**Kick-off: 200 W servo motor with holding brake**

Our customer builds vertical feed units for a large maker of assembly machines. They need an AC servo motor with a brake and an absolute encoder, so that a loaded slide neither drops nor loses its place when the power fails. They want 20,000 a year. Their own customer reopens prices every January, so we must start at a factory cost of 95 euros and still find 3% a year.

- **Ratings:** 200 W; 0.637 N m at 3,000 rpm, 1.91 N m peak, 5,000 rpm at most. Their three-phase 200 V drive gives 2.1 A rated and 6.5 A peak.
- **Mounting:** 60 mm square flange, four M5 cap screws on a 70 mm circle, put in from behind; pilot 50 h7, 3 mm high. The plain 12 h6 shaft ends 18.5 mm before the flange face.
- **Room:** 150 mm behind the flange face, within 60 × 60 mm apart from paint and label. Cable outlets may rise to 50 mm above the axis.
- **Mass:** 1.8 kg at most.
- **Shaft loads:** 245 N across, 5 mm from the end, with 74 N along it either way. Bearings last 10,000 hours at rated speed.
- **Brake:** holds 1.3 N m without power until it is worn out, and may let the shaft rock 1.5°. It frees on 24 V ±10%, with 10 W at most.
- **Encoder:** 16 bits a turn, serial, 5 V. It counts turns on the drive's 3.6 V battery.
- **Surroundings:** 40 °C air, bolted to an aluminium plate of 250 × 250 × 6 mm. Oil reaches the shaft. Body IP55, without shaft opening and plugs.
- **Leads:** two, at least 250 mm long, each with a six-way plug.

We are a small-motor works. Our casting dies have no side slides, and final assembly is bench work: nothing may be soldered on a closed motor.

---

**What the slide asks of the shaft**

The 245 N acts 13.5 mm before the flange face. I put a 6202 bearing 11 mm behind that face and a 6000 at 96 mm, measured to their centres. The front one then takes 245 × 109.5 / 85 = 316 N and the rear one 71 N.

The rear bearing fixes the shaft lengthwise, because the encoder sits beside it and needs a steady gap. A wave spring presses the front outer ring rearward with 120 N. That beats the 74 N pull, so the shaft stays on its stop. A 74 N push gives the rear bearing 194 N along the shaft. Its equivalent load is 0.56 × 71 + 1.5 × 194 = 331 N against a rating of 4.6 kN, which gives (4600 / 331)³ = 2,680 million turns, or 14,900 hours at 3,000 rpm. The front bearing, at 405 N against 7.65 kN, lasts longer.

The shaft is C45. At the Ø14.5 undercut beside the front bearing it sees 5,700 N mm / 299 mm³ = 19 MPa. The notch may triple that; C45 bears some 250 in reversed bending.

**Motor, brake, bearing, encoder in one line**

The brake could sit behind the rear bearing, where it is easy to reach, but it would then shed lining dust in the same room as the encoder's optics. I put it between winding and rear bearing, so the bearing and the housing's rear wall stand between them. The 6000's shields must still go into the parts list. The winding ends at 57.2 mm, the brake runs from 60.3 to 93, the bearing ends at 100 and the cover at 136.

A round Ø60 body would clear the M5 heads, but round a Ø53 stator it leaves 3.5 mm of wall and no place for long screws. A square with 10 × 10 mm corner reliefs leaves eight lobes. Four M3 × 90 tie screws run through them, 30 mm from the axis, and clamp bracket, frame and brake housing together. The relief leaves 0.5 mm beside an M5 cap head, so a standard Ø10 washer won't fit.

**Torque from a 53 mm ring**

With a 28 mm bore and a 28 mm stack, the rated torque asks for 0.637 / (2π × 0.014² × 0.028) = 18 kPa of shear in the air gap. Eight neodymium arcs on a sintered sleeve provide it across 0.35 mm. An aramid band holds them.

A one-piece stator ring would have to be wound through slots only 1.5 mm open. I split it into twelve teeth, each of 56 laminations, and wind them in the open. Each coil has 58 turns of 0.45 mm wire: 9.2 mm² of copper in 14.2 mm² of room, a fill that needs orderly layers. Stamping small T shapes also avoids scrapping the middle of a ring, which helps the cost aim.

I expect 0.33 N m an ampere warm. Peak torque then needs 5.8 A before saturation and losses, against 6.5 A available. At 5,000 rpm the winding generates 0.33 / √3 × 524 = 100 V between lines, half the supply.

Four 0.49 ohm coils in series make a phase, so the cold copper loss is 3 × 2.1² × 1.96 = 26 W. Filled epoxy is poured round the winding to carry that heat to the frame and insulate the wire.

**A brake that must let go when hot and worn**

A permanent-magnet brake has no play, but its coil must cancel the magnet within a window of current. Hot copper has 39% more resistance and the supply varies by 10%, so I use springs.

Six springs of 21.3 N press a disc between two steel faces at 18.5 mm mean radius. With a friction of 0.35 they hold 6 × 21.3 × 2 × 0.35 × 0.0185 = 1.66 N m. When wear has opened the gap from 0.15 to 0.3 mm, 120 N remains, and 1.56 N m.

The coil has 1,500 turns and 79 ohms, and takes 7.3 W. At 21.6 V and 120 °C I estimate a pull of 129 N across the worn gap, against 120 N. That is thin, as spring loads commonly vary by 10%. Weaker springs would widen it, and 1.3 N m at 0.35 needs only 100 N, but I keep their spare torque in case the lining grips with less than 0.35.

The disc slides on a toothed hub, keyed and bonded to the shaft. Play at teeth and armature adds up to about 1°.

**Sixteen bits beside an electromagnet**

One magnet and a chip on the axis would be the cheapest encoder. But the brake leaks about 4 mT where such a magnet gives 23 mT, and a cross field in that ratio turns the reading by about 10°. So a glass disc of 256 lines, each read in 256 steps, gives the 65,536 positions. The magnet only counts turns, which tolerates the error.

The disc runs 0.35 mm from its slit plate. A collar on its hub stands 0.15 mm from the housing, more than the bearing's 0.1 mm end play. If the bearing fails, the collar lands before the glass. A graded shim sets that gap.

**Shells for dies without slides**

The frame has one section throughout, so it is extruded 6063. A casting with 0.85° of draft would lose 0.76 mm a side over its 51.5 mm. The frame is shrunk onto the stator with 0.09 mm of interference.

Bracket, seal plate, brake housing, encoder ring and cover are A380 die castings, all drawn along the axis. At 20,000 a year and 95 euros they beat turning from bar, and aluminium keeps the mass down. Their fits and joint faces are machined afterwards. Side openings are milled or drilled, since the dies can't form them.

An O-ring seals each spigot and the seal plate. The shaft seal's lip faces the oil outside.

**Two plugs under one outlet**

The phase plug lies at 57.9 mm and the brake plug at 69, on either side of the joint at 62.5. One moulded outlet covers both, on a seat milled level across frame and housing. Its gasket is unbroken over the joint, and sealant closes the joint beneath it. A metal receptacle some 25 mm high would stand 55 mm above the axis; this outlet stands at 41.3 mm and costs less.

The leads are Ø7 and Ø5.5, 280 and 300 mm long. A ring crimped on each jacket takes the pull. The earth core has its own screw on bare metal.

**Closing it without a soldering iron**

1. Wind the teeth, solder them to their connection ring, shrink on the frame and pour the resin.
2. Slide the finished brake onto its hub in open view. Press on the rear bearing and bond the housing over it.
3. Guide the rotor into the stator on a fixture, add front bearing and bracket, and tighten the tie screws.
4. Plug in the power lead and close its outlet.
5. Fit the encoder ring, shim, hub and board, plug in the encoder lead, and fit cover and outlet.
6. Fit the seal plate and the label. Three screws free it for a new seal.

**Check against the brief**

- **Torque and speed:** to be tested. I expect 0.64 and 1.91 N m after losses, with no reserve; if they fall short, the stack must grow into the 14 mm of free length.
- **Mounting and shaft:** met; holes on 70 mm, pilot Ø49.98 in h7, shaft Ø11.99 in h6; no Ø10 washers under the M5 heads.
- **Room:** met; 136 of 150 mm long, 60 × 60 mm, outlets to 41.3 of 50 mm above the axis. The encoder lead leaves upward and needs room above that to bend; it is drawn up to 71 mm, which the buyer must still allow.
- **Mass:** met, 1.56 of 1.8 kg.
- **Shaft loads and bearing life:** met by calculation, 14,900 hours against 10,000; grease life to be tested.
- **Brake torque:** 1.56 N m worn by calculation, against 1.3; the friction is to be tested.
- **Brake rock:** about 1° of 1.5° as drawn; whether tolerances and wear keep within the 0.09 mm left at the teeth is to be worked out.
- **Brake supply:** power met, 8.8 of 10 W at 26.4 V cold. Release when hot and worn isn't shown, with some 7% in hand: once the friction is tested, springs or coil must change.
- **Encoder:** 16 bits by layout; serial data and 5 V have their cores, but the board's chips aren't in the model yet and must stand 102 °C; accuracy and battery count to be tested.
- **Heat:** to be tested throughout. I expect up to 122 °C in the winding and 102 °C at the encoder board. The usual small sockets end at 85 to 105 °C, up to 17 °C too low. Both sockets on that board and their plugs are therefore of glass-filled PBT and rated to 125 °C, which leaves 23 °C. The phase socket is cast in beside the winding and the brake socket sits on its coil's carrier, so they and their plugs may get hotter still. Their rating is still open and must lie above 122 °C.
- **IP55 and oil:** to be tested.
- **Leads:** met, 280 and 300 mm against 250, with six-way plugs.
- **Dies and bench work:** met; no side slides in the casting dies, no soldering after closing.
- **95 euros, then 3% a year:** not costed. Castings, extrusion, separate teeth and moulded outlets serve it. Quotes, bench times and a plan for the 3% are needed before release.

design.py (build123d, millimetres) builds the pieces and their assembly, and ends with product, the parts list, where each made piece names the folder of its shop programs. Its other words: bodies: what moves as one, the first standing still; joins: how the copies of a body hold; joints: a tree, each at 0 in the pose drawn; after: joints that move first; stops: copies that meet at the end of a range; springs: their two ends; cables: drawn only; order: each copy with the way it comes from, and how far; show: about six seconds of the product at work; in_place: wound, tied or threaded where it sits; yearly: how many are made in a year; spec: the ratings, loads, sizes and flows of such a product; drives: what moves each axis. Part 1 of 3:

FILE: design.py
from functools import cache
from math import cos, radians, sin, tan

from build123d import *

# AC servo motor, 200 W, 200 V, 3000 rpm, with a spring-applied brake and an absolute encoder.
# Pieces lie about their z axis, which points to the rear, with y up. Names in _AT are stations behind the flange face.

# Fits and casting rules
SLIP, PRESS, SEAT, GLUE_LINE = 0.02, 0.03, 0.01, 0.04  # on the diameter; SEAT is a bearing's k6
LEAD_IN, STOCK, CAST_R, MOULD_R = 0.3, 0.5, 0.6, 0.3
PIN_D, PIN_L, PIN_HOLE, PIN_DRILL, PIN_IN = 2, 6, 2.05, 1.8, 4  # dowels ISO 2338 m6, pressed into seats reamed H7
LONG_DRAFT, SHORT_DRAFT, CORE_DRAFT, PIN_DRAFT, PLASTIC_DRAFT, SHUT_OFF_DRAFT = 0.85, 1.6, 1.8, 3.5, 1, 3
PITCH = {2: 0.4, 2.5: 0.45, 3: 0.5}  # ISO 261
CLEARANCE = {2: 2.4, 2.5: 2.9, 3: 3.4}  # ISO 273, medium
CAP_HEAD = {2: (3.8, 1.5), 2.5: (4.5, 2), 3: (5.5, 2.5)}  # ISO 4762: head, key
PAN_HEAD = {2: (4, 1.6), 3: (5.6, 2.4)}  # ISO 7045: head, height
SMALL_PAN_HEAD = (3.5, 1.3)  # JIS B 1111, M2

# Body
SIDE, RELIEF, RELIEF_R, LOBE_R, SEAM = 60, 10, 4.5, 2, 0.3
FRAME_AT, HOUSING_AT, REAR_AT, LENGTH = 11, 62.5, 102, 136
CORNER_R = 43  # a circle that clears the corners
SPIGOT_D, SPIGOT_L, SPIGOT_EDGE, SOCKET_LEAD = 55, 3.5, 0.2, 0.9
ORING_D, ORING_CORD, ORING_ROOM, GROOVE_LAND, GROOVE_W, GROOVE_DEPTH = 53, 1, 0.8, 1.2, 1.4, 0.75
TIE, TIE_L, TIE_XY, TIE_HEAD_AT, TIE_SINK_D = 3, 90, (25.6, 15.6), 95, 5.9
TIE_ROLLED, TIE_WIRE, TIE_SOCKET = 12, 2.7, 1.6
DOWEL_D, DOWEL_OVER, DOWEL_L, DOWEL_IN, DOWEL_HOLE, DOWEL_XY = 3, 0.08, 8, 5, 3.4, (-15.6, -25.6)  # spring pin

# Front bracket: 60 mm servo flange, 4 x M5 on a 70 circle, pilot 50 h7
FLANGE_T, FLANGE_R = 5.5, 5
BOLT_CIRCLE, BOLT_HOLE = 70, 5.5
PILOT_D, PILOT_H, RECESS_D = 50, 3, 48
WALL_BORE, WASHER_AT = 27.4, 3.5  # the bore centres the seal plate
BOSS_D, BRACKET_ROOM_D, BRACKET_FLOOR, BRACKET_RIB, BRACKET_RIB_AT = 40, 51.5, 5, 5, 9.5

# Seal plate
PLATE_T, PLATE_D, DOME_D, DOME_H, DOME_R, DOME_RING_D, DOME_STEP, PLATE_BORE = 1.5, 47.7, 37, 2.5, 2, 29, 0.2, 15.6
PLATE_SCREW, PLATE_SCREW_L, PLATE_CIRCLE, PLATE_START = 2, 6, 42.5, 90
SEAL_D, SEAL_W, SEAL_OVER, SEAL_AT, SEAL_LEAD, PLATE_ORING_D = 24, 5, 0.2, -1, (0.7, 1.2), 36  # lip seal 15 x 24 x 5

# Bearings: bore, outside, width
FRONT_BEARING, REAR_BEARING = (15, 35, 11), (10, 26, 8)  # 6202 and 6000
FRONT_BEARING_AT, REAR_BEARING_AT = 5.5, 92
WAVE_D, WAVE_BORE, WAVE_T, WAVE_PRELOAD = 34.6, 28, 0.5, 0.2  # its 120 N outweigh the rated pull of 74 N, so the encoder's gap stays

# Stator: 12 teeth, 58 turns a coil, four coils in series a phase, in star.
# The frame is shrunk on at 150 C and keeps 0.04 of its grip at 100 C. Resin then fills the winding: 0.9 of solid insulation lies between wire and iron.
TEETH, STATOR_D, STATOR_BORE, STACK_AT, STACK_L, LAMINATION_T, SHRINK = 12, 53, 28, 22, 28, 0.5, 0.09
TOOTH_W, SHOE_ANGLE, SHOE_T, SLOT_IN, SLOT_OUT, SLOT_R, BEAD_AT, BEAD_R = 4, 12, 0.7, 15.1, 23.4, 0.25, 25.4, 0.5
FRAME_BORE, STATOR_PIN_AT, STATOR_PIN_L, BACK_GROOVE = 51.6, 26, 4, 0.8  # the pin lies under the label
LINER_T, LINER_END, CHEEK_T, CHEEK_OUT, CHEEK_GAP, TONGUE = 0.8, 0.8, 0.8, 4.2, 0.1, (1.2, 2)
WIRE_D, WIRE_GROOVE, COIL_GAP, TAIL_R, TAIL_HOLE, TAIL_OUT = 0.45, 1, 0.2, 19, 0.8, 0.5
BOARD_T, STAR_D, STAR_BORE, PHASE_R, PHASE_HOLE, CORE_D = 1.6, 50, 29, 16.3, 1.1, 1.3
RESIN_AT, RESIN_END_AT, RESIN_BORE = 17.3, 57.2, 28.1

# Rotor: 8 poles, air gap 0.35. The magnets are crowned, which keeps the warm motor's cogging under 2% of the rated torque
POLES, SLEEVE_D, SLEEVE_RIB, MAGNET_T, MAGNET_ANGLE, CROWN_R, BAND_T = 8, 22, (1.5, 0.8), 2.5, 36, 7.5, 0.15
OUTPUT_D, TIP_AT, COLLAR_AT, TIP_EDGE, CENTRE_D = 12, -18.5, -4.5, 0.5, 3
CENTRE_PILOT, CENTRE_DEPTH = 1.5, 3
SHOULDER_D, NECK_D, HUB_BORE, WAIST_D, STUB_D, SHAFT_END_AT = 19, 14, 12.5, 12, 7, 107  # the steel ends well short of the turn counter
UNDERCUT_W, UNDERCUT_DEPTH = 1.2, 0.25

# Brake: 6 x 21.3 N on two faces at 18.5 mm with a friction of 0.35 hold 1.66 N m, and 1.56 when the gap has worn to 0.3.
# Across that worn gap its coil (24 V, 79 ohm, 450 ampere-turns) still pulls 129 N against 120 N, at 21.6 V and 120 C.
BRAKE_D, BRAKE_CIRCLE, BRAKE_SEAT_AT, BRAKE_GAP = 51, 45.4, 93, 0.15
CARRIER_L, CARRIER_BORE, POCKET_IN, POCKET_OUT, POCKET_DEPTH, LEAD_SLOT = 22.5, 13, 26, 40, 17.5, 2.5
BEARING_RELIEF_D, CARRIER_RELIEF_D, BEARING_RELIEF = 22, 18, 0.6
BOBBIN_T, BOBBIN_L, BOBBIN_D, BRAKE_COIL_D = 0.9, 17.1, 39.6, 39.4
SPRINGS, SPRING_D, SPRING_WIRE, SPRING_COILS, SPRING_FREE, SPRING_HOLE, SPRING_DEPTH = 6, 3.6, 0.7, 12, 14.7, 3.8, 12
ARMATURE_T, ARMATURE_BORE, NOTCH_W, SOCKET_NOTCH_W, FIXED_T, FIXED_BORE = 3.8, 13.5, 4.6, 5.8, 2.8, 25
DISC_D, DISC_T, LINING_BORE, LINING_STEP, DISC_LEAD = 40, 3.5, 34, 0.3, 0.4
SPACER_D, SPACER_BORE, SPACER_START, SPACER_SCREW, SPACER_SCREW_L = 4.5, 2.6, 30, 2.5, 16
HUB_AT, HUB_L, HUB_LEAD, SPLINES, SPLINE_ROOT, SPLINE_TIP, SPLINE_W, SPLINE_PLAY = 57, 9, 0.9, 12, 19.4, 22.4, (3, 1.8), 0.05  # 1 degree of backlash in all
KEY_W, KEY_L, KEY_DEPTH, KEYWAY_DEPTH = 4, 8, 2.5, 1.8  # key DIN 6885 A 4 x 4 x 8
MOUNT_SCREW, MOUNT_SCREW_L, MOUNT_CIRCLE, MOUNT_START, MOUNT_SINK = 3, 10, 34.5, 60, 3.5

# Brake housing
HOUSING_BORE, REAR_WALL_T, REAR_BOSS_D, MOUNT_BOSS_D, RING_BOSS_D, RIB_T = 53, 3.5, 31, 8, 5.5, 2.5
LIP_BORE, RIM_D, RIM_BORE, RIM_H = 16, 49.4, 46, 2
BRAKE_PLUG_HOLE = 4.2

# Encoder: 256 lines, each read in 256 steps.
# The shim is picked by gauge for each motor. The stop gap is more than the rear bearing's end play of 0.1, so the collar never rubs under load.
SHIM_D, SHIM_T, STOP_GAP, OPTICAL_GAP = 13, 0.3, 0.15, 0.35
STOP_D, STOP_T, TABLE_D, CODE_AT, CODE_HUB_END_AT = 18.4, 1.5, 16, 112.5, 115.2
CODE_D, CODE_BORE, CODE_T, TRACK_R, TURN_MAGNET_D, TURN_MAGNET_T = 33, 10, 1, 14.5, 14, 1.5
CODE_SCREW, CODE_SCREW_L, CODE_SCREW_AT = 3, 10, 111.5
RING_T, RING_BORE, RING_CIRCLE, RING_SCREW, RING_SCREW_L = 2.5, 20.6, 40, 2.5, 8
POST_D, POST_START, RING_WALL_D, RING_WALL_T, RING_WALL_H, RING_WALL_ANGLE = 5.6, 30, 45.4, 2.4, 9, 34
RING_PIN_ANGLE, BOARD_PIN_ANGLES = 90, (175, 330)  # ring and board each fit one way only
LED_ANGLE, LED_D, LED_L, LED_FLANGE, LED_PITCH, LED_SEAT, LED_HOLE = 210, 4.7, 5.2, (5.4, 0.5), 2.54, 4, 5.5  # TO-46
TOWER, TOWER_R, TOWER_SLOT, SLIT, SLIT_T, SLIT_CORNER, SLIT_SINK, NEST_R = (9.6, 11), 2.5, 2.2, (6.4, 7.6), 0.5, 0.7, 0.3, 1
BOARD_AT, BOARD_D, BOARD_BORE, BOARD_HOLE, BOARD_SCREW, BOARD_SCREW_L = 116.5, 46, 6, 2.2, 2, 5

# Inner connectors: width, depth and height of each socket, and the radius of its mouth
SOCKET, SOCKET_R = (10.8, 4.2, 4.2), 16  # six ways, rated to 125 C
LED_SOCKET, LED_SOCKET_R, LED_SOCKET_ANGLE = (5.8, 4.2, 4.2), 21.5, 195  # two ways, rated to 125 C
SMALL_SOCKET, BRAKE_SOCKET_R = (4, 4.2, 2.9), 25.2  # two ways at 1.0
PHASE_SOCKET, PHASE_SOCKET_R, PHASE_SOCKET_X, PHASE_PITCH = (8.8, 5, 4.2), 24.3, 3.3, 2.5
SOCKET_WALL, SOCKET_PLAY, LATCH, LATCH_Y, PLUG_TOP_R = 0.6, 0.06, (1, 0.4), 2.4, 30.7

# Encoder cover
COVER_GASKET_T, COVER_GASKET_ROOM, COVER_GASKET_INSET, COVER_GASKET_BORE, COVER_GASKET_HOLE = 0.5, 0.4, 0.5, 49.6, 2.7
COVER_EDGE_R, COVER_RECESS_AT, COVER_RECESS_R = 1, 127.5, 3
COVER_SCREW, COVER_SCREW_L, COVER_XY = 2.5, 30, (15, 25)
COVER_WALL, COVER_END_T, COVER_BOSS_R, COVER_DIAGONAL, COVER_ROOM_R, LOBE_CORE = 3, 2.5, 4.3, 38, 1.7, (5, 18)

# Outlets; their own z is up and their y points to the rear
GASKET_T, GASKET_ROOM, OUTLET_WALL, FOOT_WALL = 2, 1.5, 1.2, 0.85  # feet round the screws stop the squeeze at 25%
OUTLET_SINK_D, OUTLET_ROOM_R = 4.5, OUTLET_WALL / 2  # counterbore for an M2 cap head, and the round in the hollow's corners
POWER_AT, POWER_W, POWER_L, POWER_HEAD_L, POWER_R = 44, 20, 29, 14, 1
POWER_EAVES, POWER_RIDGE, POWER_RIDGE_W, POWER_TAIL_H, POWER_CABLE_H, POWER_CABLE_D = 8.8, 10.3, 7, 5.8, 4.6, 7
POWER_SCREW, POWER_SCREW_X, POWER_SCREW_Y, POWER_SCREW_SEATS, POWER_SCREW_LS = 2, 6.6, (8.8, 25.6), (7, 3), (12, 8)  # a pair in the frame, a pair in the brake housing
POWER_BOSS_D, POWER_POST_D, POWER_CUP_D, ARCH_R, BUSH_L, GRIP = 6.4, 4.6, 6.2, 4.3, 3, 0.2  # a post widens to a cup round its screw's head
POWER_COLLAR, POWER_VAULT_R = (11.3, 4), 35
POWER_SEAT, SEAT_PLAY, POWER_CRIMP, SIGNAL_CRIMP_D, CRIMP_L = 29.5, 0.5, 8.2, 7.2, 2.4  # the seat is milled level and left bare
PHASE_WINDOW, WINDOW_R, GASKET_WINDOW, GASKET_WINDOW_Y = (9, 4.6), 1.5, (17, 6.8), 14.4
EARTH_SCREW, EARTH_SCREW_L, EARTH_XY, EARTH_WASHER = 3, 5, (5.3, 58), (6, 3.2, 0.4)
LUG_T, LUG_L, LUG_D, LUG_RISE, LUG_TURN = 0.6, 6.5, 2.4, 1.7, 20
SIGNAL_AT, SIGNAL_W, SIGNAL_L, SIGNAL_H, SIGNAL_R, SIGNAL_CABLE_D = 109.3, 23, 10, 8, 2.5, 5.5
SIGNAL_SEAT, SIGNAL_SLOT, SIGNAL_ROOM_H, SIGNAL_BUSH_D = 29.5, (11, 6), 6.4, 7.4  # the slot passes the wired plug
SIGNAL_SCREW, SIGNAL_SCREW_L, SIGNAL_SCREW_X, SIGNAL_SCREW_SEAT, SIGNAL_CORE_D, SIGNAL_CORE_XY = 2, 10, 7.8, 5.8, 2, (5.1, 3)
LABEL_W, LABEL_L, LABEL_T, LABEL_R, LABEL_AT = 31, 25, 0.1, 1.5, 28.5
POWER_SLEEVE_D, SIGNAL_SLEEVE_D, BOOT_D, STRAP_W, STRAP_T, STRAP_HEAD = 8.5, 7.5, 13, 2.5, 0.8, (4, 2.5, 4)
POWER_PLUG, POWER_PLUG_PITCH, SIGNAL_PLUG = (40, 27, 8), 6.35, (18.8, 38, 12)

# Sizes that follow
AXIS_H = SIDE / 2
FRAME_L, HOUSING_L, COVER_AT = HOUSING_AT - FRAME_AT, REAR_AT - HOUSING_AT, REAR_AT + COVER_GASKET_ROOM
COVER_L = LENGTH - COVER_AT
SOCKET_DEPTH = SPIGOT_L + LEAD_IN
FRONT_BEARING_END, REAR_BEARING_END = FRONT_BEARING_AT + FRONT_BEARING[2], REAR_BEARING_AT + REAR_BEARING[2]
LAYERS, TOOTH_ANGLE, STACK_MID, STACK_END = round(STACK_L / LAMINATION_T), 360 / TEETH, STACK_AT + STACK_L / 2, STACK_AT + STACK_L
STAR_AT = STACK_END + CHEEK_OUT
COIL_IN, COIL_OUT = SLOT_IN + CHEEK_T, SLOT_OUT - CHEEK_GAP - CHEEK_T
CARRIER_AT = BRAKE_SEAT_AT - CARRIER_L
ARMATURE_AT = CARRIER_AT - BRAKE_GAP - ARMATURE_T
DISC_AT = ARMATURE_AT - DISC_T
FIXED_AT = DISC_AT - FIXED_T
SPACER_L, SPRING_L, BOBBIN_AT = CARRIER_AT - DISC_AT, SPRING_DEPTH + BRAKE_GAP, CARRIER_AT + POCKET_DEPTH - BOBBIN_L
KEY_AT = HUB_AT + HUB_L / 2
CODE_HUB_AT = REAR_BEARING_END + SHIM_T
POST_H, TOWER_H = BOARD_AT - REAR_AT, CODE_AT - OPTICAL_GAP - SLIT_T - GLUE_LINE - REAR_AT
POWER_BASE, SIGNAL_BASE = AXIS_H + POWER_SEAT + GASKET_ROOM, AXIS_H + SIGNAL_SEAT + GASKET_ROOM
PHASE_PLUG_AT, BRAKE_PLUG_AT = STAR_AT + BOARD_T + PHASE_SOCKET[2] / 2, CARRIER_AT - SMALL_SOCKET[2] / 2
CROWN_OFFSET, SIGNAL_CRIMP_Z = SLEEVE_D / 2 + MAGNET_T - CROWN_R, SIGNAL_ROOM_H - CRIMP_L
LOW, HIGH = (Align.CENTER, Align.CENTER, Align.MIN), (Align.CENTER, Align.CENTER, Align.MAX)


def slope(degrees):
    return tan(radians(degrees))


def polar(r, degrees):
    return r * cos(radians(degrees)), r * sin(radians(degrees))


def circle_of(d, count, start=0):
    return [polar(d / 2, start + 360 * k / count) for k in range(count)]


def pinwheel(*points):
    """The points, and their copies at each quarter turn."""
    turns = (lambda x, y: (x, y), lambda x, y: (-y, x), lambda x, y: (-x, -y), lambda x, y: (y, -x))
    return [turn(*point) for turn in turns for point in points]


def drill_depth(d, depth):
    return depth + 2 * PITCH[d]


BOLTS, TIES, COVER_SCREWS = circle_of(BOLT_CIRCLE, 4, 45), pinwheel(TIE_XY), pinwheel(COVER_XY)
PLATE_SCREWS, SPACERS, SPRING_SPOTS = circle_of(PLATE_CIRCLE, 3, PLATE_START), circle_of(BRAKE_CIRCLE, 3, SPACER_START), circle_of(BRAKE_CIRCLE, SPRINGS)
MOUNT_SCREWS, RING_SCREWS, POSTS = circle_of(MOUNT_CIRCLE, 3, MOUNT_START), circle_of(RING_CIRCLE, 3), circle_of(RING_CIRCLE, 3, POST_START)
HEAD_SCREWS, TAIL_SCREWS = ([(side * POWER_SCREW_X, y) for side in (-1, 1)] for y in POWER_SCREW_Y)
POWER_SCREWS = HEAD_SCREWS + TAIL_SCREWS
RING_PIN, BOARD_PINS = polar(RING_CIRCLE / 2, RING_PIN_ANGLE), [polar(RING_CIRCLE / 2, angle) for angle in BOARD_PIN_ANGLES]
SIGNAL_SCREWS = [(side * SIGNAL_SCREW_X, 0) for side in (-1, 1)]
LED_XY = polar(TRACK_R, LED_ANGLE)
TAIL_ANGLES = [90 + TOOTH_ANGLE * k + side * TOOTH_ANGLE / 4 for k in range(TEETH) for side in (-1, 1)]
PHASE_PADS = [polar(PHASE_R, 90 + TOOTH_ANGLE * k - TOOTH_ANGLE / 4) for k in (-1, 0, 1)]
# Depths of thread: 1.5 pitches past each screw's tip
TIE_THREAD = FRAME_AT - (TIE_HEAD_AT - TIE_L) + 0.8
PLATE_THREAD = PLATE_SCREW_L - PLATE_T + 0.7
COVER_THREAD = REAR_AT - (COVER_RECESS_AT - COVER_SCREW_L) + 0.7
POST_THREAD = BOARD_SCREW_L - BOARD_T + 0.7
SPACER_THREAD = SPACER_SCREW_L - FIXED_T - SPACER_L + 0.7
CODE_THREAD = SHAFT_END_AT - (CODE_SCREW_AT - CODE_SCREW_L) + 0.8

# Turned contours as (radius, z), each from the free end toward the chuck
PILOT_R, SPIGOT_R, SEAT_R = (PILOT_D - SLIP) / 2, (SPIGOT_D - SLIP) / 2, (FRONT_BEARING[1] + SLIP) / 2
REBATE_R, REBATE_AT = PLATE_ORING_D / 2 + ORING_CORD, PLATE_T + ORING_ROOM
BRACKET_FRONT = [(RECESS_D / 2 - 1, -PILOT_H), (PILOT_R - LEAD_IN, -PILOT_H), (PILOT_R, LEAD_IN - PILOT_H), (PILOT_R, 0), (CORNER_R, 0)]
BRACKET_RECESS = [(RECESS_D / 2 + SPIGOT_EDGE, -PILOT_H), (RECESS_D / 2, SPIGOT_EDGE - PILOT_H), (RECESS_D / 2, PLATE_T), (REBATE_R, PLATE_T), (REBATE_R, REBATE_AT),
                  (WALL_BORE / 2 + LEAD_IN, REBATE_AT), (WALL_BORE / 2, REBATE_AT + LEAD_IN), (WALL_BORE / 2, WASHER_AT + 2 * STOCK)]
BRACKET_SEAT = [(SEAT_R + 0.5, FRONT_BEARING_END), (SEAT_R, FRONT_BEARING_END - 0.5), (SEAT_R, WASHER_AT), (WALL_BORE / 2 - 1, WASHER_AT)]


def spigot(face, inner):
    return [(inner, face + SPIGOT_L), (SPIGOT_R - SPIGOT_EDGE, face + SPIGOT_L), (SPIGOT_R, face + SPIGOT_L - SPIGOT_EDGE), (SPIGOT_R, face), (CORNER_R, face)]


BRACKET_REAR, FRAME_REAR = spigot(FRAME_AT, BRACKET_ROOM_D / 2 - 1), spigot(FRAME_L, FRAME_BORE / 2 - 1)
SPIGOT_SOCKET = [(SPIGOT_D / 2 + LEAD_IN, 0), (SPIGOT_D / 2, SOCKET_LEAD), (SPIGOT_D / 2, SOCKET_DEPTH)]
GROOVE_R, PLATE_PILOT_R = SPIGOT_R - GROOVE_DEPTH, WALL_BORE / 2 - SLIP
PLATE_BACK = [(PLATE_PILOT_R - LEAD_IN, SEAL_AT + SEAL_W), (PLATE_PILOT_R, SEAL_AT + SEAL_W - LEAD_IN), (PLATE_PILOT_R, PLATE_T), (PLATE_D / 2 + 3, PLATE_T)]
HUB_NOSE = [(SPLINE_ROOT / 2 - LEAD_IN, HUB_L), (SPLINE_TIP / 2 + LEAD_IN, HUB_L - HUB_LEAD)]
FRAME_INSIDE = [*SPIGOT_SOCKET, (STATOR_D / 2 + SPIGOT_EDGE, SOCKET_DEPTH), (STATOR_D / 2, SOCKET_DEPTH + 1), (STATOR_D / 2, STACK_END - FRAME_AT), (FRAME_BORE / 2, STACK_END - FRAME_AT), (FRAME_BORE / 2, FRAME_L + SPIGOT_L)]
HOUSING_SEAT, HOUSING_LIP = BRAKE_SEAT_AT - HOUSING_AT, REAR_BEARING_END - HOUSING_AT
HOUSING_INSIDE = [*SPIGOT_SOCKET, (BRAKE_D / 2 + LEAD_IN, SOCKET_DEPTH), (BRAKE_D / 2 + LEAD_IN, HOUSING_SEAT), (REAR_BEARING[1] / 2 + LEAD_IN, HOUSING_SEAT), ((REAR_BEARING[1] + SLIP) / 2, HOUSING_SEAT + LEAD_IN), ((REAR_BEARING[1] + SLIP) / 2, HOUSING_LIP),
                  (BEARING_RELIEF_D / 2, HOUSING_LIP), (BEARING_RELIEF_D / 2, HOUSING_LIP + BEARING_RELIEF), (LIP_BORE / 2, HOUSING_LIP + BEARING_RELIEF), (LIP_BORE / 2, HOUSING_L + STOCK)]
HOUSING_REAR = [(RIM_BORE / 2 - 1, HOUSING_L + RIM_H), (RIM_D / 2 - LEAD_IN, HOUSING_L + RIM_H), (RIM_D / 2, HOUSING_L + RIM_H - LEAD_IN), (RIM_D / 2, HOUSING_L), (CORNER_R, HOUSING_L)]
HOUSING_RECESS = [(RIM_BORE / 2 + LEAD_IN, HOUSING_L + RIM_H), (RIM_BORE / 2, HOUSING_L + RIM_H - LEAD_IN), (RIM_BORE / 2, HOUSING_L), (LIP_BORE / 2 - 0.5, HOUSING_L)]
PLATE_INSIDE = [(SEAL_D / 2 + LEAD_IN, SEAL_AT + SEAL_W), (SEAL_D / 2, SEAL_AT + SEAL_W - 0.8), (SEAL_D / 2, SEAL_AT), (PLATE_BORE / 2, SEAL_AT), (PLATE_BORE / 2, -DOME_H - STOCK)]
CARRIER_STEP = CARRIER_L - (BRAKE_SEAT_AT - REAR_BEARING_AT) - 0.1
CARRIER_RECESS = [(REAR_BEARING[1] / 2 + LEAD_IN, CARRIER_L), (REAR_BEARING[1] / 2 + SLIP, CARRIER_L - LEAD_IN), (REAR_BEARING[1] / 2 + SLIP, CARRIER_STEP), (CARRIER_RELIEF_D / 2, CARRIER_STEP), (CARRIER_RELIEF_D / 2, CARRIER_STEP - BEARING_RELIEF), (CARRIER_BORE / 2 - 0.5, CARRIER_STEP - BEARING_RELIEF)]
RING_R = RIM_BORE / 2 - SLIP
RING_PILOT = [(RING_R - LEAD_IN, 0), (RING_R, LEAD_IN), (RING_R, RING_T + STOCK)]
STOP_Z, TABLE_Z, CODE_HUB_L = REAR_AT + STOP_GAP - CODE_HUB_AT, CODE_AT - CODE_HUB_AT, CODE_HUB_END_AT - CODE_HUB_AT
CODE_SEAT_R = (CODE_BORE - GLUE_LINE) / 2
CODE_HUB_REAR = [(CODE_SEAT_R - SPIGOT_EDGE, CODE_HUB_L), (CODE_SEAT_R, CODE_HUB_L - SPIGOT_EDGE), (CODE_SEAT_R, TABLE_Z), (TABLE_D / 2, TABLE_Z), (TABLE_D / 2, STOP_Z + STOP_T), (STOP_D / 2, STOP_Z + STOP_T), (STOP_D / 2, STOP_Z)]
CODE_HUB_NOSE = [(SHIM_D / 2 - LEAD_IN, 0), (SHIM_D / 2, LEAD_IN), (SHIM_D / 2, STOP_Z), (STOP_D / 2, STOP_Z)]
CODE_HUB_DEPTH = SHAFT_END_AT + STOCK - CODE_HUB_AT
CODE_HUB_BORE = [(STUB_D / 2 + LEAD_IN, 0), (STUB_D / 2, LEAD_IN), (STUB_D / 2, CODE_HUB_DEPTH)]
# The shaft's steps from the tip: diameter, from, to, and the end at which a ground seat has its undercut
SHAFT_STEPS = [(OUTPUT_D - SEAT, TIP_AT, COLLAR_AT, "rear"), (FRONT_BEARING[0] + SEAT, COLLAR_AT, FRONT_BEARING_END, "rear"), (SHOULDER_D, FRONT_BEARING_END, STACK_AT, None),
               (FRONT_BEARING[0] + PRESS, STACK_AT, STACK_END, "front"), (NECK_D, STACK_END, HUB_AT, None), (HUB_BORE - GLUE_LINE, HUB_AT, HUB_AT + HUB_L + 1.5, "front"),
               (WAIST_D, HUB_AT + HUB_L + 1.5, REAR_BEARING_AT, None), (REAR_BEARING[0] + SEAT, REAR_BEARING_AT, REAR_BEARING_END - SHIM_T, "front"), (STUB_D - SEAT, REAR_BEARING_END - SHIM_T, SHAFT_END_AT, "front")]


def shaft_contour(stock=0):
    """The shaft's outline from tip to rear end, with stock on the ground seats. Each seat has its lead-in opposite its undercut."""
    points = []
    for d, start, end, undercut in SHAFT_STEPS:
        r, edge = d / 2 + (stock if undercut else 0), TIP_EDGE if start == TIP_AT else LEAD_IN
        if start == COLLAR_AT:  # a taper opens the seal's lip
            points += [(d / 2 - SEAL_LEAD[0], start), (r, start + SEAL_LEAD[1] + stock), (r, end)]
        elif undercut == "rear":
            points += [(d / 2 - edge, start), (r, start + edge + stock), (r, end)]
        elif start == HUB_AT:
            points += [(r, start), (r, end - 1 - 2 * stock), (WAIST_D / 2, end)]
        elif undercut == "front":
            points += [(r, start), (r, end - edge - stock), (d / 2 - edge, end)]
        else:
            points += [(r, start), (r, end)]
    return list(dict.fromkeys(points))


# Undercuts: root diameter and the station of the front flank
UNDERCUTS = [(round(d - 2 * UNDERCUT_DEPTH, 1), start if side == "front" else end - UNDERCUT_W) for d, start, end, side in SHAFT_STEPS if side]


def section(points):
    """A half section through the axis, to be revolved."""
    with BuildSketch(Plane.XZ) as sketch:
        with BuildLine():
            Polyline(*points, close=True)
        make_face()
    return sketch.sketch


def beyond(contour, z):
    """What a facing cut takes: all between the contour and the level z."""
    return section([*contour, (contour[-1][0], z), (contour[0][0], z)])


def within(contour):
    """What a boring cut takes: all between the contour and the axis."""
    return section([(0, contour[0][1]), *contour, (0, contour[-1][1])])


def outline(z=0, inset=0):
    """The body's section: a square whose corners are relieved for the mounting bolts."""
    with BuildSketch(Plane.XY.offset(z)) as sketch:
        Rectangle(SIDE - 2 * inset, SIDE - 2 * inset)
        with GridLocations(SIDE, SIDE, 2, 2):
            RectangleRounded(2 * (RELIEF + inset), 2 * (RELIEF + inset), RELIEF_R + inset, mode=Mode.SUBTRACT)
        fillet([v for v in sketch.vertices() if max(abs(v.X), abs(v.Y)) > SIDE / 2 - inset - 0.01], LOBE_R - inset)
    return sketch.sketch


def tapped_hole(d, depth, through=False):
    """A thread at its major diameter, running down from z = 0, with the drilled hole under it."""
    with BuildPart() as hole:
        Cylinder(d / 2, depth, align=HIGH)
        if not through:
            Cylinder((d - PITCH[d]) / 2, drill_depth(d, depth), align=HIGH)
    return hole.part


def pin_seat():
    """A reamed blind hole for a dowel, running down from z = 0."""
    with BuildPart() as hole:
        Cylinder(PIN_D / 2, PIN_IN, align=HIGH)
        Cylinder(PIN_DRILL / 2, PIN_IN + 1, align=HIGH)
    return hole.part


def o_ring_groove(face):
    """The groove round a spigot that stands on the level face."""
    z = face + GROOVE_LAND
    return section([(GROOVE_R, z), (SPIGOT_R + 1, z), (SPIGOT_R + 1, z + GROOVE_W), (GROOVE_R, z + GROOVE_W)])


def tube(outside, bore, length):
    with BuildPart() as part:
        with BuildSketch():
            Circle(outside / 2)
            Circle(bore / 2, mode=Mode.SUBTRACT)
        extrude(amount=length)
    return part.part


def edges_at(part, z):
    return part.edges().filter_by(lambda e: all(abs((e @ t).Z - z) < 0.001 for t in (0, 0.5, 1)))


def from_front(z=0):
    return Plane((0, 0, z), x_dir=(1, 0, 0), z_dir=(0, 0, -1))


def from_top(x, z, y=SIDE / 2):
    """A place on the top face, x to the right as seen from the shaft."""
    return Plane((-x, y, z), x_dir=(-1, 0, 0), z_dir=(0, 1, 0))


def power_seat(start):
    """The level seat that frame and brake housing share under the power outlet, for the piece that begins at the station start."""
    with BuildSketch(from_top(0, POWER_AT + POWER_L / 2 - start, POWER_SEAT)) as sketch:
        RectangleRounded(POWER_W + 2 * SEAT_PLAY, POWER_L + 2 * SEAT_PLAY, WINDOW_R)
    return sketch.sketch


# Housings

@cache
def cast_front_bracket():
    lean, front, rear = slope(PIN_DRAFT), -PILOT_H - STOCK, FRAME_AT + SPIGOT_L + STOCK
    with BuildPart() as part:
        with BuildSketch(Plane.XY.offset(-STOCK)):
            RectangleRounded(SIDE, SIDE, FLANGE_R)
        extrude(amount=FLANGE_T + STOCK, taper=SHORT_DRAFT)
        extrude(outline(-STOCK), FRAME_AT + 2 * STOCK, taper=SHORT_DRAFT)
        # pilot and spigot
        revolve(within([(PILOT_D / 2 + STOCK - PILOT_H * lean, front), (PILOT_D / 2 + STOCK, -STOCK)]))
        revolve(within([(SPIGOT_D / 2 + STOCK, FRAME_AT + STOCK), (SPIGOT_D / 2 + STOCK - SPIGOT_L * lean, rear)]))
        # recess for the seal plate, and the room behind the wall
        revolve(within([(RECESS_D / 2 - LEAD_IN, front), (RECESS_D / 2 - LEAD_IN - (PILOT_H + PLATE_T) * lean, PLATE_T - STOCK)]), mode=Mode.SUBTRACT)
        with BuildSketch(from_front(rear)):
            Circle(BRACKET_ROOM_D / 2)
        extrude(amount=rear - BRACKET_FLOOR, taper=PIN_DRAFT, mode=Mode.SUBTRACT)
        # bearing boss, and a rib under each screw of the seal plate
        with BuildSketch(Plane.XY.offset(BRACKET_FLOOR)):
            Circle(BOSS_D / 2 + (FRONT_BEARING_END - BRACKET_FLOOR) * lean)
        extrude(amount=FRONT_BEARING_END - BRACKET_FLOOR, taper=PIN_DRAFT)
        with BuildSketch(Plane.XY.offset(BRACKET_FLOOR)):
            with PolarLocations((BOSS_D + BRACKET_ROOM_D) / 4, 3, PLATE_START):
                Rectangle((BRACKET_ROOM_D - BOSS_D) / 2 + 2, BRACKET_RIB)
        extrude(amount=BRACKET_RIB_AT - BRACKET_FLOOR, taper=PIN_DRAFT)
        with BuildSketch(from_front(FRONT_BEARING_END)):
            Circle(FRONT_BEARING[1] / 2 - LEAD_IN)
        extrude(amount=FRONT_BEARING_END - WASHER_AT - STOCK, taper=PIN_DRAFT, mode=Mode.SUBTRACT)
        for floor in (PLATE_T - STOCK, WASHER_AT + STOCK, BRACKET_FLOOR):
            fillet(edges_at(part, floor), CAST_R)
    return part.part


def make_front_bracket():
    with BuildPart() as part:
        add(cast_front_bracket())
        revolve(beyond(BRACKET_FRONT, -PILOT_H - 1), mode=Mode.SUBTRACT)
        revolve(within(BRACKET_RECESS), mode=Mode.SUBTRACT)
        revolve(beyond(BRACKET_REAR, FRONT_BEARING_END), mode=Mode.SUBTRACT)
        revolve(within(BRACKET_SEAT), mode=Mode.SUBTRACT)
        revolve(o_ring_groove(FRAME_AT), mode=Mode.SUBTRACT)
        with Locations(*BOLTS):
            Cylinder(BOLT_HOLE / 2, FRAME_AT, align=LOW, mode=Mode.SUBTRACT)
        with Locations(*[from_front(PLATE_T).shift_origin((*xy, PLATE_T)) for xy in PLATE_SCREWS]):
            add(tapped_hole(PLATE_SCREW, PLATE_THREAD), mode=Mode.SUBTRACT)
        with Locations(*[(*xy, FRAME_AT) for xy in TIES]):
            add(tapped_hole(TIE, TIE_THREAD), mode=Mode.SUBTRACT)
        with Locations((*DOWEL_XY, FRAME_AT)):
            Cylinder(DOWEL_D / 2, DOWEL_IN, align=HIGH, mode=Mode.SUBTRACT)
    return part.part


@cache
def cast_seal_plate():
    lean, rear = slope(2 * PIN_DRAFT), SEAL_AT + SEAL_W
    with BuildPart() as part:
        with BuildSketch(from_front(PLATE_T + STOCK)):
            Circle(PLATE_D / 2)
        extrude(amount=PLATE_T + STOCK, taper=PIN_DRAFT)
        with BuildSketch(from_front()):
            Circle(DOME_D / 2)
        extrude(amount=DOME_H, taper=2 * PIN_DRAFT)
        fillet(part.edges().sort_by(Axis.Z)[0], DOME_R)
        revolve(within([(DOME_RING_D / 2 + DOME_STEP, -DOME_H), (DOME_RING_D / 2, DOME_STEP - DOME_H)]), mode=Mode.SUBTRACT)
        # hollow back with the seal's boss
        revolve(within([(DOME_D / 2 - PLATE_T, PLATE_T + STOCK), (DOME_D / 2 - PLATE_T - 1, SEAL_AT + LEAD_IN)]), mode=Mode.SUBTRACT)
        revolve(within([(PLATE_PILOT_R + LEAD_IN + SEAL_W * slope(PIN_DRAFT), SEAL_AT), (PLATE_PILOT_R + LEAD_IN, rear)]))
        revolve(within([(SEAL_D / 2 - LEAD_IN, rear), (SEAL_D / 2 - LEAD_IN - SEAL_W * lean, SEAL_AT + STOCK)]), mode=Mode.SUBTRACT)
        fillet(edges_at(part, SEAL_AT + LEAD_IN) + edges_at(part, SEAL_AT + STOCK) + edges_at(part, 0).sort_by(SortBy.LENGTH)[:1], CAST_R)
    return part.part


def make_seal_plate():
    with BuildPart() as part:
        add(cast_seal_plate())
        revolve(within(PLATE_INSIDE), mode=Mode.SUBTRACT)
        revolve(beyond(PLATE_BACK, SEAL_W), mode=Mode.SUBTRACT)
        with Locations(*PLATE_SCREWS):
            Cylinder(CLEARANCE[PLATE_SCREW] / 2, PLATE_T, align=LOW, mode=Mode.SUBTRACT)
    return part.part


def make_stator_frame():
    with BuildPart() as part:
        extrude(outline(), FRAME_L)
        chamfer(part.edges().group_by(Axis.Z)[0] + part.edges().group_by(Axis.Z)[-1], SEAM)
        revolve(within([(SPIGOT_R, FRAME_L), *FRAME_REAR[2:0:-1]]))
        revolve(within(FRAME_INSIDE), mode=Mode.SUBTRACT)
        revolve(o_ring_groove(FRAME_L), mode=Mode.SUBTRACT)
        with BuildSketch():
            with Locations(*TIES):
                Circle(CLEARANCE[TIE] / 2)
            with Locations(DOWEL_XY):
                Circle(DOWEL_HOLE / 2)
        extrude(amount=FRAME_L, mode=Mode.SUBTRACT)
        with Locations(from_top(0, STATOR_PIN_AT - FRAME_AT)):
            Cylinder(PIN_D / 2, RELIEF, align=HIGH, mode=Mode.SUBTRACT)
        # under the power outlet: its seat and screws, the earth screw and the window for the phase plug
        extrude(power_seat(FRAME_AT), 1, mode=Mode.SUBTRACT)
        with Locations(*[from_top(x, POWER_AT + y - FRAME_AT) for x, y in HEAD_SCREWS]):
            add(tapped_hole(POWER_SCREW, RELIEF, through=True), mode=Mode.SUBTRACT)
        with Locations(from_top(EARTH_XY[0], EARTH_XY[1] - FRAME_AT)):
            add(tapped_hole(EARTH_SCREW, RELIEF, through=True), mode=Mode.SUBTRACT)
        with BuildSketch(from_top(-PHASE_SOCKET_X, PHASE_PLUG_AT - FRAME_AT)):
            RectangleRounded(*PHASE_WINDOW, WINDOW_R)
        extrude(amount=-RELIEF, mode=Mode.SUBTRACT)
    return part.part


@cache
def cast_brake_housing():
    floor, lean = HOUSING_L - REAR_WALL_T, slope(PIN_DRAFT)
    rise = floor - HOUSING_SEAT + STOCK
    with BuildPart() as part:
        extrude(outline(-STOCK), HOUSING_L + 2 * STOCK, taper=LONG_DRAFT)
        revolve(section([(RIM_BORE / 2 - STOCK - RIM_H * lean, HOUSING_L + STOCK), (RIM_BORE / 2 - STOCK, HOUSING_L + RIM_H + STOCK), (RIM_D / 2 + STOCK, HOUSING_L + RIM_H + STOCK), (RIM_D / 2 + STOCK + RIM_H * lean, HOUSING_L + STOCK)]))
        with BuildSketch(Plane.XY.offset(-STOCK)):
            Circle(HOUSING_BORE / 2)
        extrude(amount=floor + STOCK, taper=CORE_DRAFT, mode=Mode.SUBTRACT)
        # bearing boss, screw bosses and ribs: the brake sits on them
        with BuildSketch(from_front(floor)):
            with PolarLocations((REAR_BOSS_D + HOUSING_BORE) / 4, 6):
                Rectangle((HOUSING_BORE - REAR_BOSS_D) / 2 + 1, RIB_T + 2 * rise * lean)
        extrude(amount=rise, taper=PIN_DRAFT)
        with Locations(*[(*xy, floor) for xy in MOUNT_SCREWS]):
            Cone(MOUNT_BOSS_D / 2 - rise * lean, MOUNT_BOSS_D / 2, rise, align=HIGH)
        with Locations(*[(*xy, floor) for xy in RING_SCREWS]):
            Cone(RING_BOSS_D / 2 - rise * lean, RING_BOSS_D / 2, rise, align=HIGH)
        with Locations((0, 0, floor)):
            Cone(REAR_BOSS_D / 2, REAR_BOSS_D / 2 + rise * lean, rise, align=HIGH)
        with BuildSketch(Plane.XY.offset(HOUSING_SEAT - STOCK)):
            Circle(REAR_BEARING[1] / 2 - LEAD_IN)
        extrude(amount=HOUSING_LIP - HOUSING_SEAT, taper=PIN_DRAFT, mode=Mode.SUBTRACT)
        fillet(edges_at(part, floor), CAST_R)
    return part.part


def make_brake_housing():
    with BuildPart() as part:
        add(cast_brake_housing())
        split(bisect_by=Plane.XY)
        revolve(within(HOUSING_INSIDE), mode=Mode.SUBTRACT)
        revolve(beyond(HOUSING_REAR, HOUSING_L + RIM_H + 1), mode=Mode.SUBTRACT)
        revolve(within(HOUSING_RECESS), mode=Mode.SUBTRACT)
        with Locations(*[(*xy, HOUSING_L) for xy in TIES]):
            Cylinder(CLEARANCE[TIE] / 2, HOUSING_L, align=HIGH, mode=Mode.SUBTRACT)
            Cylinder(TIE_SINK_D / 2, REAR_AT - TIE_HEAD_AT, align=HIGH, mode=Mode.SUBTRACT)
        with Locations(*[(*xy, HOUSING_L) for xy in MOUNT_SCREWS]):
            Cylinder(CLEARANCE[MOUNT_SCREW] / 2, HOUSING_L - HOUSING_SEAT, align=HIGH, mode=Mode.SUBTRACT)
            Cylinder(TIE_SINK_D / 2, MOUNT_SINK, align=HIGH, mode=Mode.SUBTRACT)
        with Locations(*[(*xy, HOUSING_L) for xy in RING_SCREWS]):
            add(tapped_hole(RING_SCREW, HOUSING_L - HOUSING_SEAT, through=True), mode=Mode.SUBTRACT)
        with Locations(*[(*xy, HOUSING_L) for xy in COVER_SCREWS]):
            add(tapped_hole(COVER_SCREW, COVER_THREAD), mode=Mode.SUBTRACT)
        with Locations(DOWEL_XY):
            Cylinder(DOWEL_D / 2, DOWEL_IN, align=LOW, mode=Mode.SUBTRACT)
        with Locations((*RING_PIN, HOUSING_L)):
            Cylinder(PIN_D / 2, REAR_WALL_T, align=HIGH, mode=Mode.SUBTRACT)
        # under the power outlet: its seat and screws, and the hole for the brake plug
        extrude(power_seat(HOUSING_AT), 1, mode=Mode.SUBTRACT)
        with Locations(*[from_top(x, POWER_AT + y - HOUSING_AT) for x, y in TAIL_SCREWS]):
            add(tapped_hole(POWER_SCREW, RELIEF, through=True), mode=Mode.SUBTRACT)
        with Locations(from_top(0, BRAKE_PLUG_AT - HOUSING_AT)):
            Cylinder(BRAKE_PLUG_HOLE / 2, RELIEF, align=HIGH, mode=Mode.SUBTRACT)
    return part.part


def cover_cores():
    """The cover's hollows. Four lobes take its screws; the other four, cored, press the gasket round the tie screws' holes."""
    side, boss_x, boss_y = SIDE / 2 - COVER_WALL, COVER_XY[0] - COVER_BOSS_R, COVER_XY[1] - COVER_BOSS_R
    half = [(COVER_DIAGONAL - boss_y, boss_y), (boss_x, boss_y), (boss_x, side)]
    with BuildPart() as part:
        with BuildSketch(Plane.XY.offset(-STOCK)) as sketch:
            Polygon(*pinwheel(*[(y, x) for x, y in reversed(half)], *half), align=None)
            fillet(sketch.vertices().sort_by_distance((0, 0, 0))[8:], COVER_ROOM_R)
            fillet(sketch.vertices().sort_by_distance((0, 0, 0))[:8], COVER_BOSS_R)
        extrude(amount=COVER_L + STOCK - COVER_END_T)
        draft(part.faces().filter_by(Plane.XY, reverse=True), Plane.XY.offset(-STOCK), CORE_DRAFT)
        with Locations(*[(*xy, -STOCK) for xy in TIES]):
            Cone(LOBE_CORE[0] / 2, LOBE_CORE[0] / 2 - LOBE_CORE[1] * slope(PIN_DRAFT), LOBE_CORE[1], align=LOW)
    return part.part


@cache
def cast_encoder_cover():
    depth = LENGTH - COVER_RECESS_AT
    radius = COVER_RECESS_R + depth * slope(PIN_DRAFT)
    with BuildPart() as part:
        extrude(outline(-STOCK), COVER_L + STOCK, taper=LONG_DRAFT)
        fillet(part.edges().group_by(Axis.Z)[-1], COVER_EDGE_R)
        # a recess for each screw's head, in one lobe of each corner
        with BuildSketch(from_front(COVER_L)):
            with Locations(*[(x, -y) for x, y in pinwheel([v - radius + RELIEF for v in COVER_XY])]):
                RectangleRounded(2 * RELIEF, 2 * RELIEF, radius)
        extrude(amount=depth, taper=PIN_DRAFT, mode=Mode.SUBTRACT)
        add(cover_cores(), mode=Mode.SUBTRACT)
        fillet(edges_at(part, COVER_L - COVER_END_T), CAST_R)
    return part.part


def make_encoder_cover():
    with BuildPart() as part:
        add(cast_encoder_cover())
        split(bisect_by=Plane.XY)
        with Locations(*COVER_SCREWS):
            Cylinder(CLEARANCE[COVER_SCREW] / 2, COVER_RECESS_AT - COVER_AT, align=LOW, mode=Mode.SUBTRACT)
        # level seat for the encoder outlet
        with BuildSketch(from_top(0, SIGNAL_AT - COVER_AT, SIGNAL_SEAT)):
            RectangleRounded(SIGNAL_W + 2 * SEAT_PLAY, SIGNAL_L + 2 * SEAT_PLAY, SIGNAL_R + SEAT_PLAY)
        extrude(amount=1, mode=Mode.SUBTRACT)
        with BuildSketch(from_top(0, SIGNAL_AT - COVER_AT, SIGNAL_SEAT)):
            SlotOverall(*SIGNAL_SLOT)
        extrude(amount=-2 * COVER_WALL, mode=Mode.SUBTRACT)
        with Locations(from_top(0, SIGNAL_AT - COVER_AT, SIGNAL_SEAT)):
            with Locations(*SIGNAL_SCREWS):
                add(tapped_hole(SIGNAL_SCREW, 2 * COVER_WALL, through=True), mode=Mode.SUBTRACT)
    return part.part


def make_cover_gasket():
    with BuildPart() as part:
        extrude(outline(inset=COVER_GASKET_INSET), COVER_GASKET_T)
        Hole(COVER_GASKET_BORE / 2)
        with Locations(*COVER_SCREWS):
            Hole(COVER_GASKET_HOLE / 2)
    return part.part


def make_label():
    with BuildPart() as part:
        with BuildSketch():
            RectangleRounded(LABEL_W, LABEL_L, LABEL_R)
        extrude(amount=LABEL_T)
    return part.part


# Stator

def tooth_outline():
    half, reach = TOOTH_ANGLE / 2, STATOR_D
    with BuildSketch() as sketch:
        Circle((STATOR_D + SHRINK) / 2)
        Circle(STATOR_BORE / 2, mode=Mode.SUBTRACT)
        Polygon((0, 0), polar(reach, 90 - half), polar(reach, 90 + half), align=None, mode=Mode.INTERSECT)
        slot = [polar(STATOR_BORE / 2 - 1, 90 - SHOE_ANGLE), (STATOR_BORE, STATOR_BORE / 2), (STATOR_BORE, SLOT_OUT), (TOOTH_W / 2, SLOT_OUT), (TOOTH_W / 2, SLOT_IN), polar(STATOR_BORE / 2 + SHOE_T, 90 - SHOE_ANGLE)]
        Polygon(*slot, align=None, mode=Mode.SUBTRACT)
        Polygon(*[(-x, y) for x, y in reversed(slot)], align=None, mode=Mode.SUBTRACT)
        fillet([v for v in sketch.vertices() if abs(v.X) < TOOTH_W], SLOT_R)
    return sketch.sketch


def make_lamination():
    with BuildPart() as part:
        with BuildSketch():
            add(tooth_outline())
            # bead and groove key each tooth to its neighbours
            with Locations(polar(BEAD_AT, 90 + TOOTH_ANGLE / 2)):
                Circle(BEAD_R)
            with Locations(polar(BEAD_AT, 90 - TOOTH_ANGLE / 2)):
                Circle(BEAD_R + SLIP, mode=Mode.SUBTRACT)
            # the top tooth's back groove takes the pin that clocks the stator in its frame
            with Locations((0, STATOR_D / 2)):
                RectangleRounded(PIN_HOLE, 2 * BACK_GROOVE, SLOT_R, mode=Mode.SUBTRACT)
        extrude(amount=LAMINATION_T)
    return part.part


def slot_edge(y):
    """How far from a tooth's middle its coil may reach at the radius y."""
    return y * slope(TOOTH_ANGLE / 2) - COIL_GAP

def make_insulator():
    """One half of a tooth's bobbin; the other is the same piece turned over."""
    middle, end = (COIL_IN + COIL_OUT) / 2, STACK_L / 2 + LINER_END / 2
    with BuildPart() as part:
        with BuildSketch(Plane.YZ):
            with Locations((middle, 0)):
                Rectangle(COIL_OUT - COIL_IN + CHEEK_T, STACK_L + 2 * LINER_END)
        extrude(amount=TOOTH_W / 2 + LINER_T)
        fillet(part.edges().filter_by(Axis.Y).group_by(Axis.X)[-1], LINER_T)
        for y in (SLOT_IN, COIL_OUT):
            with BuildSketch(Plane.YZ):
                with Locations((y + CHEEK_T / 2, 0)):
                    Rectangle(CHEEK_T, STACK_L + 2 * CHEEK_OUT)
            extrude(amount=slot_edge(y), taper=PLASTIC_DRAFT / 2)
        with Locations((0, middle, 0)):
            Box(TOOTH_W, STATOR_BORE, STACK_L, mode=Mode.SUBTRACT)
        with Locations((0, middle, end)):
            Box(2 * TONGUE[0], TONGUE[1], LINER_END)
        with Locations((0, middle, -end)):
            Box(2 * TONGUE[0] + CHEEK_GAP, TONGUE[1] + CHEEK_GAP, LINER_END, mode=Mode.SUBTRACT)
        # groove that traps the start of the wire
        with Locations(*[(slot_edge(COIL_OUT), SLOT_OUT, side * (STACK_L + CHEEK_OUT) / 2) for side in (-1, 1)]):
            Box(3 * WIRE_GROOVE, 3 * CHEEK_T, WIRE_GROOVE, mode=Mode.SUBTRACT)
    return part.part


def winding():
    """The room that a coil takes, with the tooth in it; both ends of the wire rise through the connection ring."""
    width, length = TOOTH_W + 2 * LINER_T, STACK_L + 2 * LINER_END
    with BuildPart() as part:
        for y in (COIL_IN, COIL_OUT):
            build = slot_edge(y) - width / 2
            with BuildSketch(Plane.XZ.offset(-y)):
                RectangleRounded(width + 2 * build, length + 2 * build, LINER_T + build)
        loft(ruled=True)
        with Locations(*[(*polar(TAIL_R, angle), length / 2 + 1) for angle in TAIL_ANGLES[:2]]):
            Cylinder(WIRE_D / 2, CHEEK_OUT - LINER_END - 1 + BOARD_T + TAIL_OUT, align=LOW)
    return part.part


def make_coil():
    with BuildPart() as part:
        add(winding())
        with BuildSketch(Plane.XZ):
            RectangleRounded(TOOTH_W + 2 * LINER_T, STACK_L + 2 * LINER_END, LINER_T)
        extrude(amount=-STATOR_D / 2, mode=Mode.SUBTRACT)
    return part.part


def make_stator_resin():
    """Poured under vacuum round a mandrel: it fills the slots and buries the end turns and the connection ring."""
    yoke = SLOT_OUT / cos(radians(TOOTH_ANGLE / 2)) + LEAD_IN
    with BuildPart() as tooth:
        extrude(tooth_outline(), STACK_L / 2, both=True)
        add(winding())
        for y, thickness in ((SLOT_IN, CHEEK_T), (COIL_OUT, CHEEK_T + CHEEK_GAP)):
            with Locations((0, y + thickness / 2, 0)):
                Box(2 * slot_edge(y) + GLUE_LINE, thickness, STACK_L + 2 * CHEEK_OUT)
    with BuildPart() as part:
        revolve(section([(RESIN_BORE / 2, RESIN_AT), (STATOR_D / 2, RESIN_AT), (STATOR_D / 2, STACK_AT), (yoke, STACK_AT), (yoke, STACK_END), (FRAME_BORE / 2, STACK_END), (FRAME_BORE / 2, RESIN_END_AT), (RESIN_BORE / 2, RESIN_END_AT)]))
        for k in range(TEETH):
            with Locations(Location((0, 0, STACK_MID), (0, 0, TOOTH_ANGLE * k))):
                add(tooth.part, mode=Mode.SUBTRACT)
        with Locations((0, 0, STAR_AT)):
            add(tube(STAR_D, STAR_BORE, BOARD_T), mode=Mode.SUBTRACT)
        # the phase socket with the way to its mouth, and its three leads
        with Locations((PHASE_SOCKET_X, PHASE_SOCKET_R - PHASE_SOCKET[1], STAR_AT + BOARD_T)):
            Box(PHASE_SOCKET[0], RELIEF, PHASE_SOCKET[2], align=(Align.CENTER, Align.MIN, Align.MIN), mode=Mode.SUBTRACT)
        with Locations(*[(*xy, STAR_AT + BOARD_T) for xy in PHASE_PADS]):
            Cylinder(CORE_D / 2, PHASE_SOCKET[2], align=LOW, mode=Mode.SUBTRACT)
    return part.part


def make_connection_ring():
    with BuildPart() as part:
        add(tube(STAR_D, STAR_BORE, BOARD_T))
        with Locations(*[polar(TAIL_R, angle) for angle in TAIL_ANGLES]):
            Hole(TAIL_HOLE / 2)
        with Locations(*PHASE_PADS):
            Hole(PHASE_HOLE / 2)
    return part.part


# Rotor

def make_shaft():
    with BuildPart() as part:
        revolve(within(shaft_contour()))
        for d, z in UNDERCUTS:
            revolve(section([(d / 2, z), (d / 2 + 1, z), (d / 2 + 1, z + UNDERCUT_W), (d / 2, z + UNDERCUT_W)]), mode=Mode.SUBTRACT)
        # centre hole, 60 degrees
        cone = (CENTRE_D - CENTRE_PILOT) / 2 / slope(30)
        revolve(within([(CENTRE_D / 2, TIP_AT), (CENTRE_PILOT / 2, TIP_AT + cone), (CENTRE_PILOT / 2, TIP_AT + CENTRE_DEPTH)]), mode=Mode.SUBTRACT)
        with Locations((0, 0, SHAFT_END_AT)):
            add(tapped_hole(CODE_SCREW, CODE_THREAD), mode=Mode.SUBTRACT)
            Cone(0, CODE_SCREW / 2 + LEAD_IN, (CODE_SCREW / 2 + LEAD_IN) / slope(30), align=HIGH, mode=Mode.SUBTRACT)
        with BuildSketch(from_top(0, KEY_AT, HUB_BORE / 2 - KEY_DEPTH)):
            SlotOverall(KEY_L, KEY_W, rotation=90)
        extrude(amount=KEY_W, mode=Mode.SUBTRACT)
    return part.part


def sleeve_outline():
    with BuildSketch() as sketch:
        Circle(SLEEVE_D / 2)
        with PolarLocations(SLEEVE_D / 2, POLES, 180 / POLES):
            RectangleRounded(2 * SLEEVE_RIB[1], SLEEVE_RIB[0], LEAD_IN)
    return sketch.sketch


def make_rotor_sleeve():
    """The magnets' back iron; its ribs space them and take their torque."""
    with BuildPart() as part:
        extrude(sleeve_outline(), STACK_L)
        Hole(FRONT_BEARING[0] / 2)
    return part.part


def make_magnet():
    with BuildPart() as part:
        with BuildSketch():
            with Locations((CROWN_OFFSET, 0)):
                Circle(CROWN_R)
            Circle((SLEEVE_D + GLUE_LINE) / 2, mode=Mode.SUBTRACT)
            Polygon((0, 0), polar(SLEEVE_D, -MAGNET_ANGLE / 2), polar(SLEEVE_D, MAGNET_ANGLE / 2), align=None, mode=Mode.INTERSECT)
        extrude(amount=STACK_L)
    return part.part


def make_magnet_band():
    """Round outside; its epoxy fills in beside the crowns."""
    with BuildPart() as part:
        with BuildSketch():
            Circle(SLEEVE_D / 2 + MAGNET_T + BAND_T)
            Circle(SLEEVE_D / 2 + MAGNET_T - BAND_T, mode=Mode.SUBTRACT)
            with PolarLocations(CROWN_OFFSET, POLES):
                Circle(CROWN_R, mode=Mode.SUBTRACT)
        extrude(amount=STACK_L)
    return part.part


# Brake

def splines(play=0):
    root, tip = SPLINE_ROOT / 2 + play, SPLINE_TIP / 2 + play
    low, high = SPLINE_W[0] / 2 + play, SPLINE_W[1] / 2 + play
    with BuildSketch() as sketch:
        Circle(root)
        with PolarLocations(0, SPLINES):
            Polygon((root - LEAD_IN, -low), (tip, -high), (tip, high), (root - LEAD_IN, low), align=None)
        fillet(sketch.vertices(), LEAD_IN)
    return sketch.sketch


def hub_bore(stock=0):
    with BuildSketch() as sketch:
        Circle(HUB_BORE / 2 - stock)
        Rectangle(KEY_W + SLIP, HUB_BORE / 2 + KEYWAY_DEPTH, align=(Align.CENTER, Align.MIN))
    return sketch.sketch


def make_brake_hub():
    """The rear ends of its teeth are turned to a cone, which leads it into the disc."""
    with BuildPart() as part:
        extrude(splines(), HUB_L)
        revolve(beyond(HUB_NOSE, HUB_L + 1), mode=Mode.SUBTRACT)
        extrude(hub_bore(), HUB_L, mode=Mode.SUBTRACT)
    return part.part


def press_friction_disc(stock=0):
    """Lining all through; only the outer ring of each face rubs."""
    with BuildPart() as part:
        with Locations((0, 0, -stock)):
            Cylinder(DISC_D / 2, DISC_T + 2 * stock, align=LOW)
        revolve(within([(LINING_BORE / 2 + stock, -stock), (LINING_BORE / 2 - LINING_STEP, LINING_STEP)]), mode=Mode.SUBTRACT)
        revolve(within([(LINING_BORE / 2 + stock, DISC_T + stock), (LINING_BORE / 2 - LINING_STEP, DISC_T - LINING_STEP)]), mode=Mode.SUBTRACT)
        extrude(splines(SPLINE_PLAY), DISC_T, mode=Mode.SUBTRACT)
        # a lead-in on both ends of the teeth
        for z, way in ((LINING_STEP, 1), (DISC_T - LINING_STEP, -1)):
            revolve(within([(SPLINE_ROOT / 2 + 2 * DISC_LEAD, z), (SPLINE_ROOT / 2, z + way * DISC_LEAD)]), mode=Mode.SUBTRACT)
    return part.part


def make_friction_disc():
    return press_friction_disc()


def make_armature():
    """Three notches ride on the spacers; the top one clears the coil's socket."""
    with BuildPart() as part:
        with BuildSketch() as sketch:
            Circle(BRAKE_D / 2)
            for angle, width in ((90, SOCKET_NOTCH_W), *((angle, NOTCH_W) for angle in range(SPACER_START, 360, 120))):
                with Locations(polar(BRAKE_CIRCLE / 2 + width / 2, angle)):
                    SlotCenterToCenter(width, width, rotation=angle, mode=Mode.SUBTRACT)
            fillet([v for v in sketch.vertices() if Vector(v).length > BRAKE_D / 2 - 0.01 and abs(v.Y) > 0.01], ARMATURE_T / 2)
            Circle(ARMATURE_BORE / 2, mode=Mode.SUBTRACT)
        extrude(amount=ARMATURE_T)
    return part.part


def make_fixed_plate():
    with BuildPart() as part:
        add(tube(BRAKE_D, FIXED_BORE, FIXED_T))
        with Locations(*SPACERS):
            Hole(CLEARANCE[SPACER_SCREW] / 2)
    return part.part
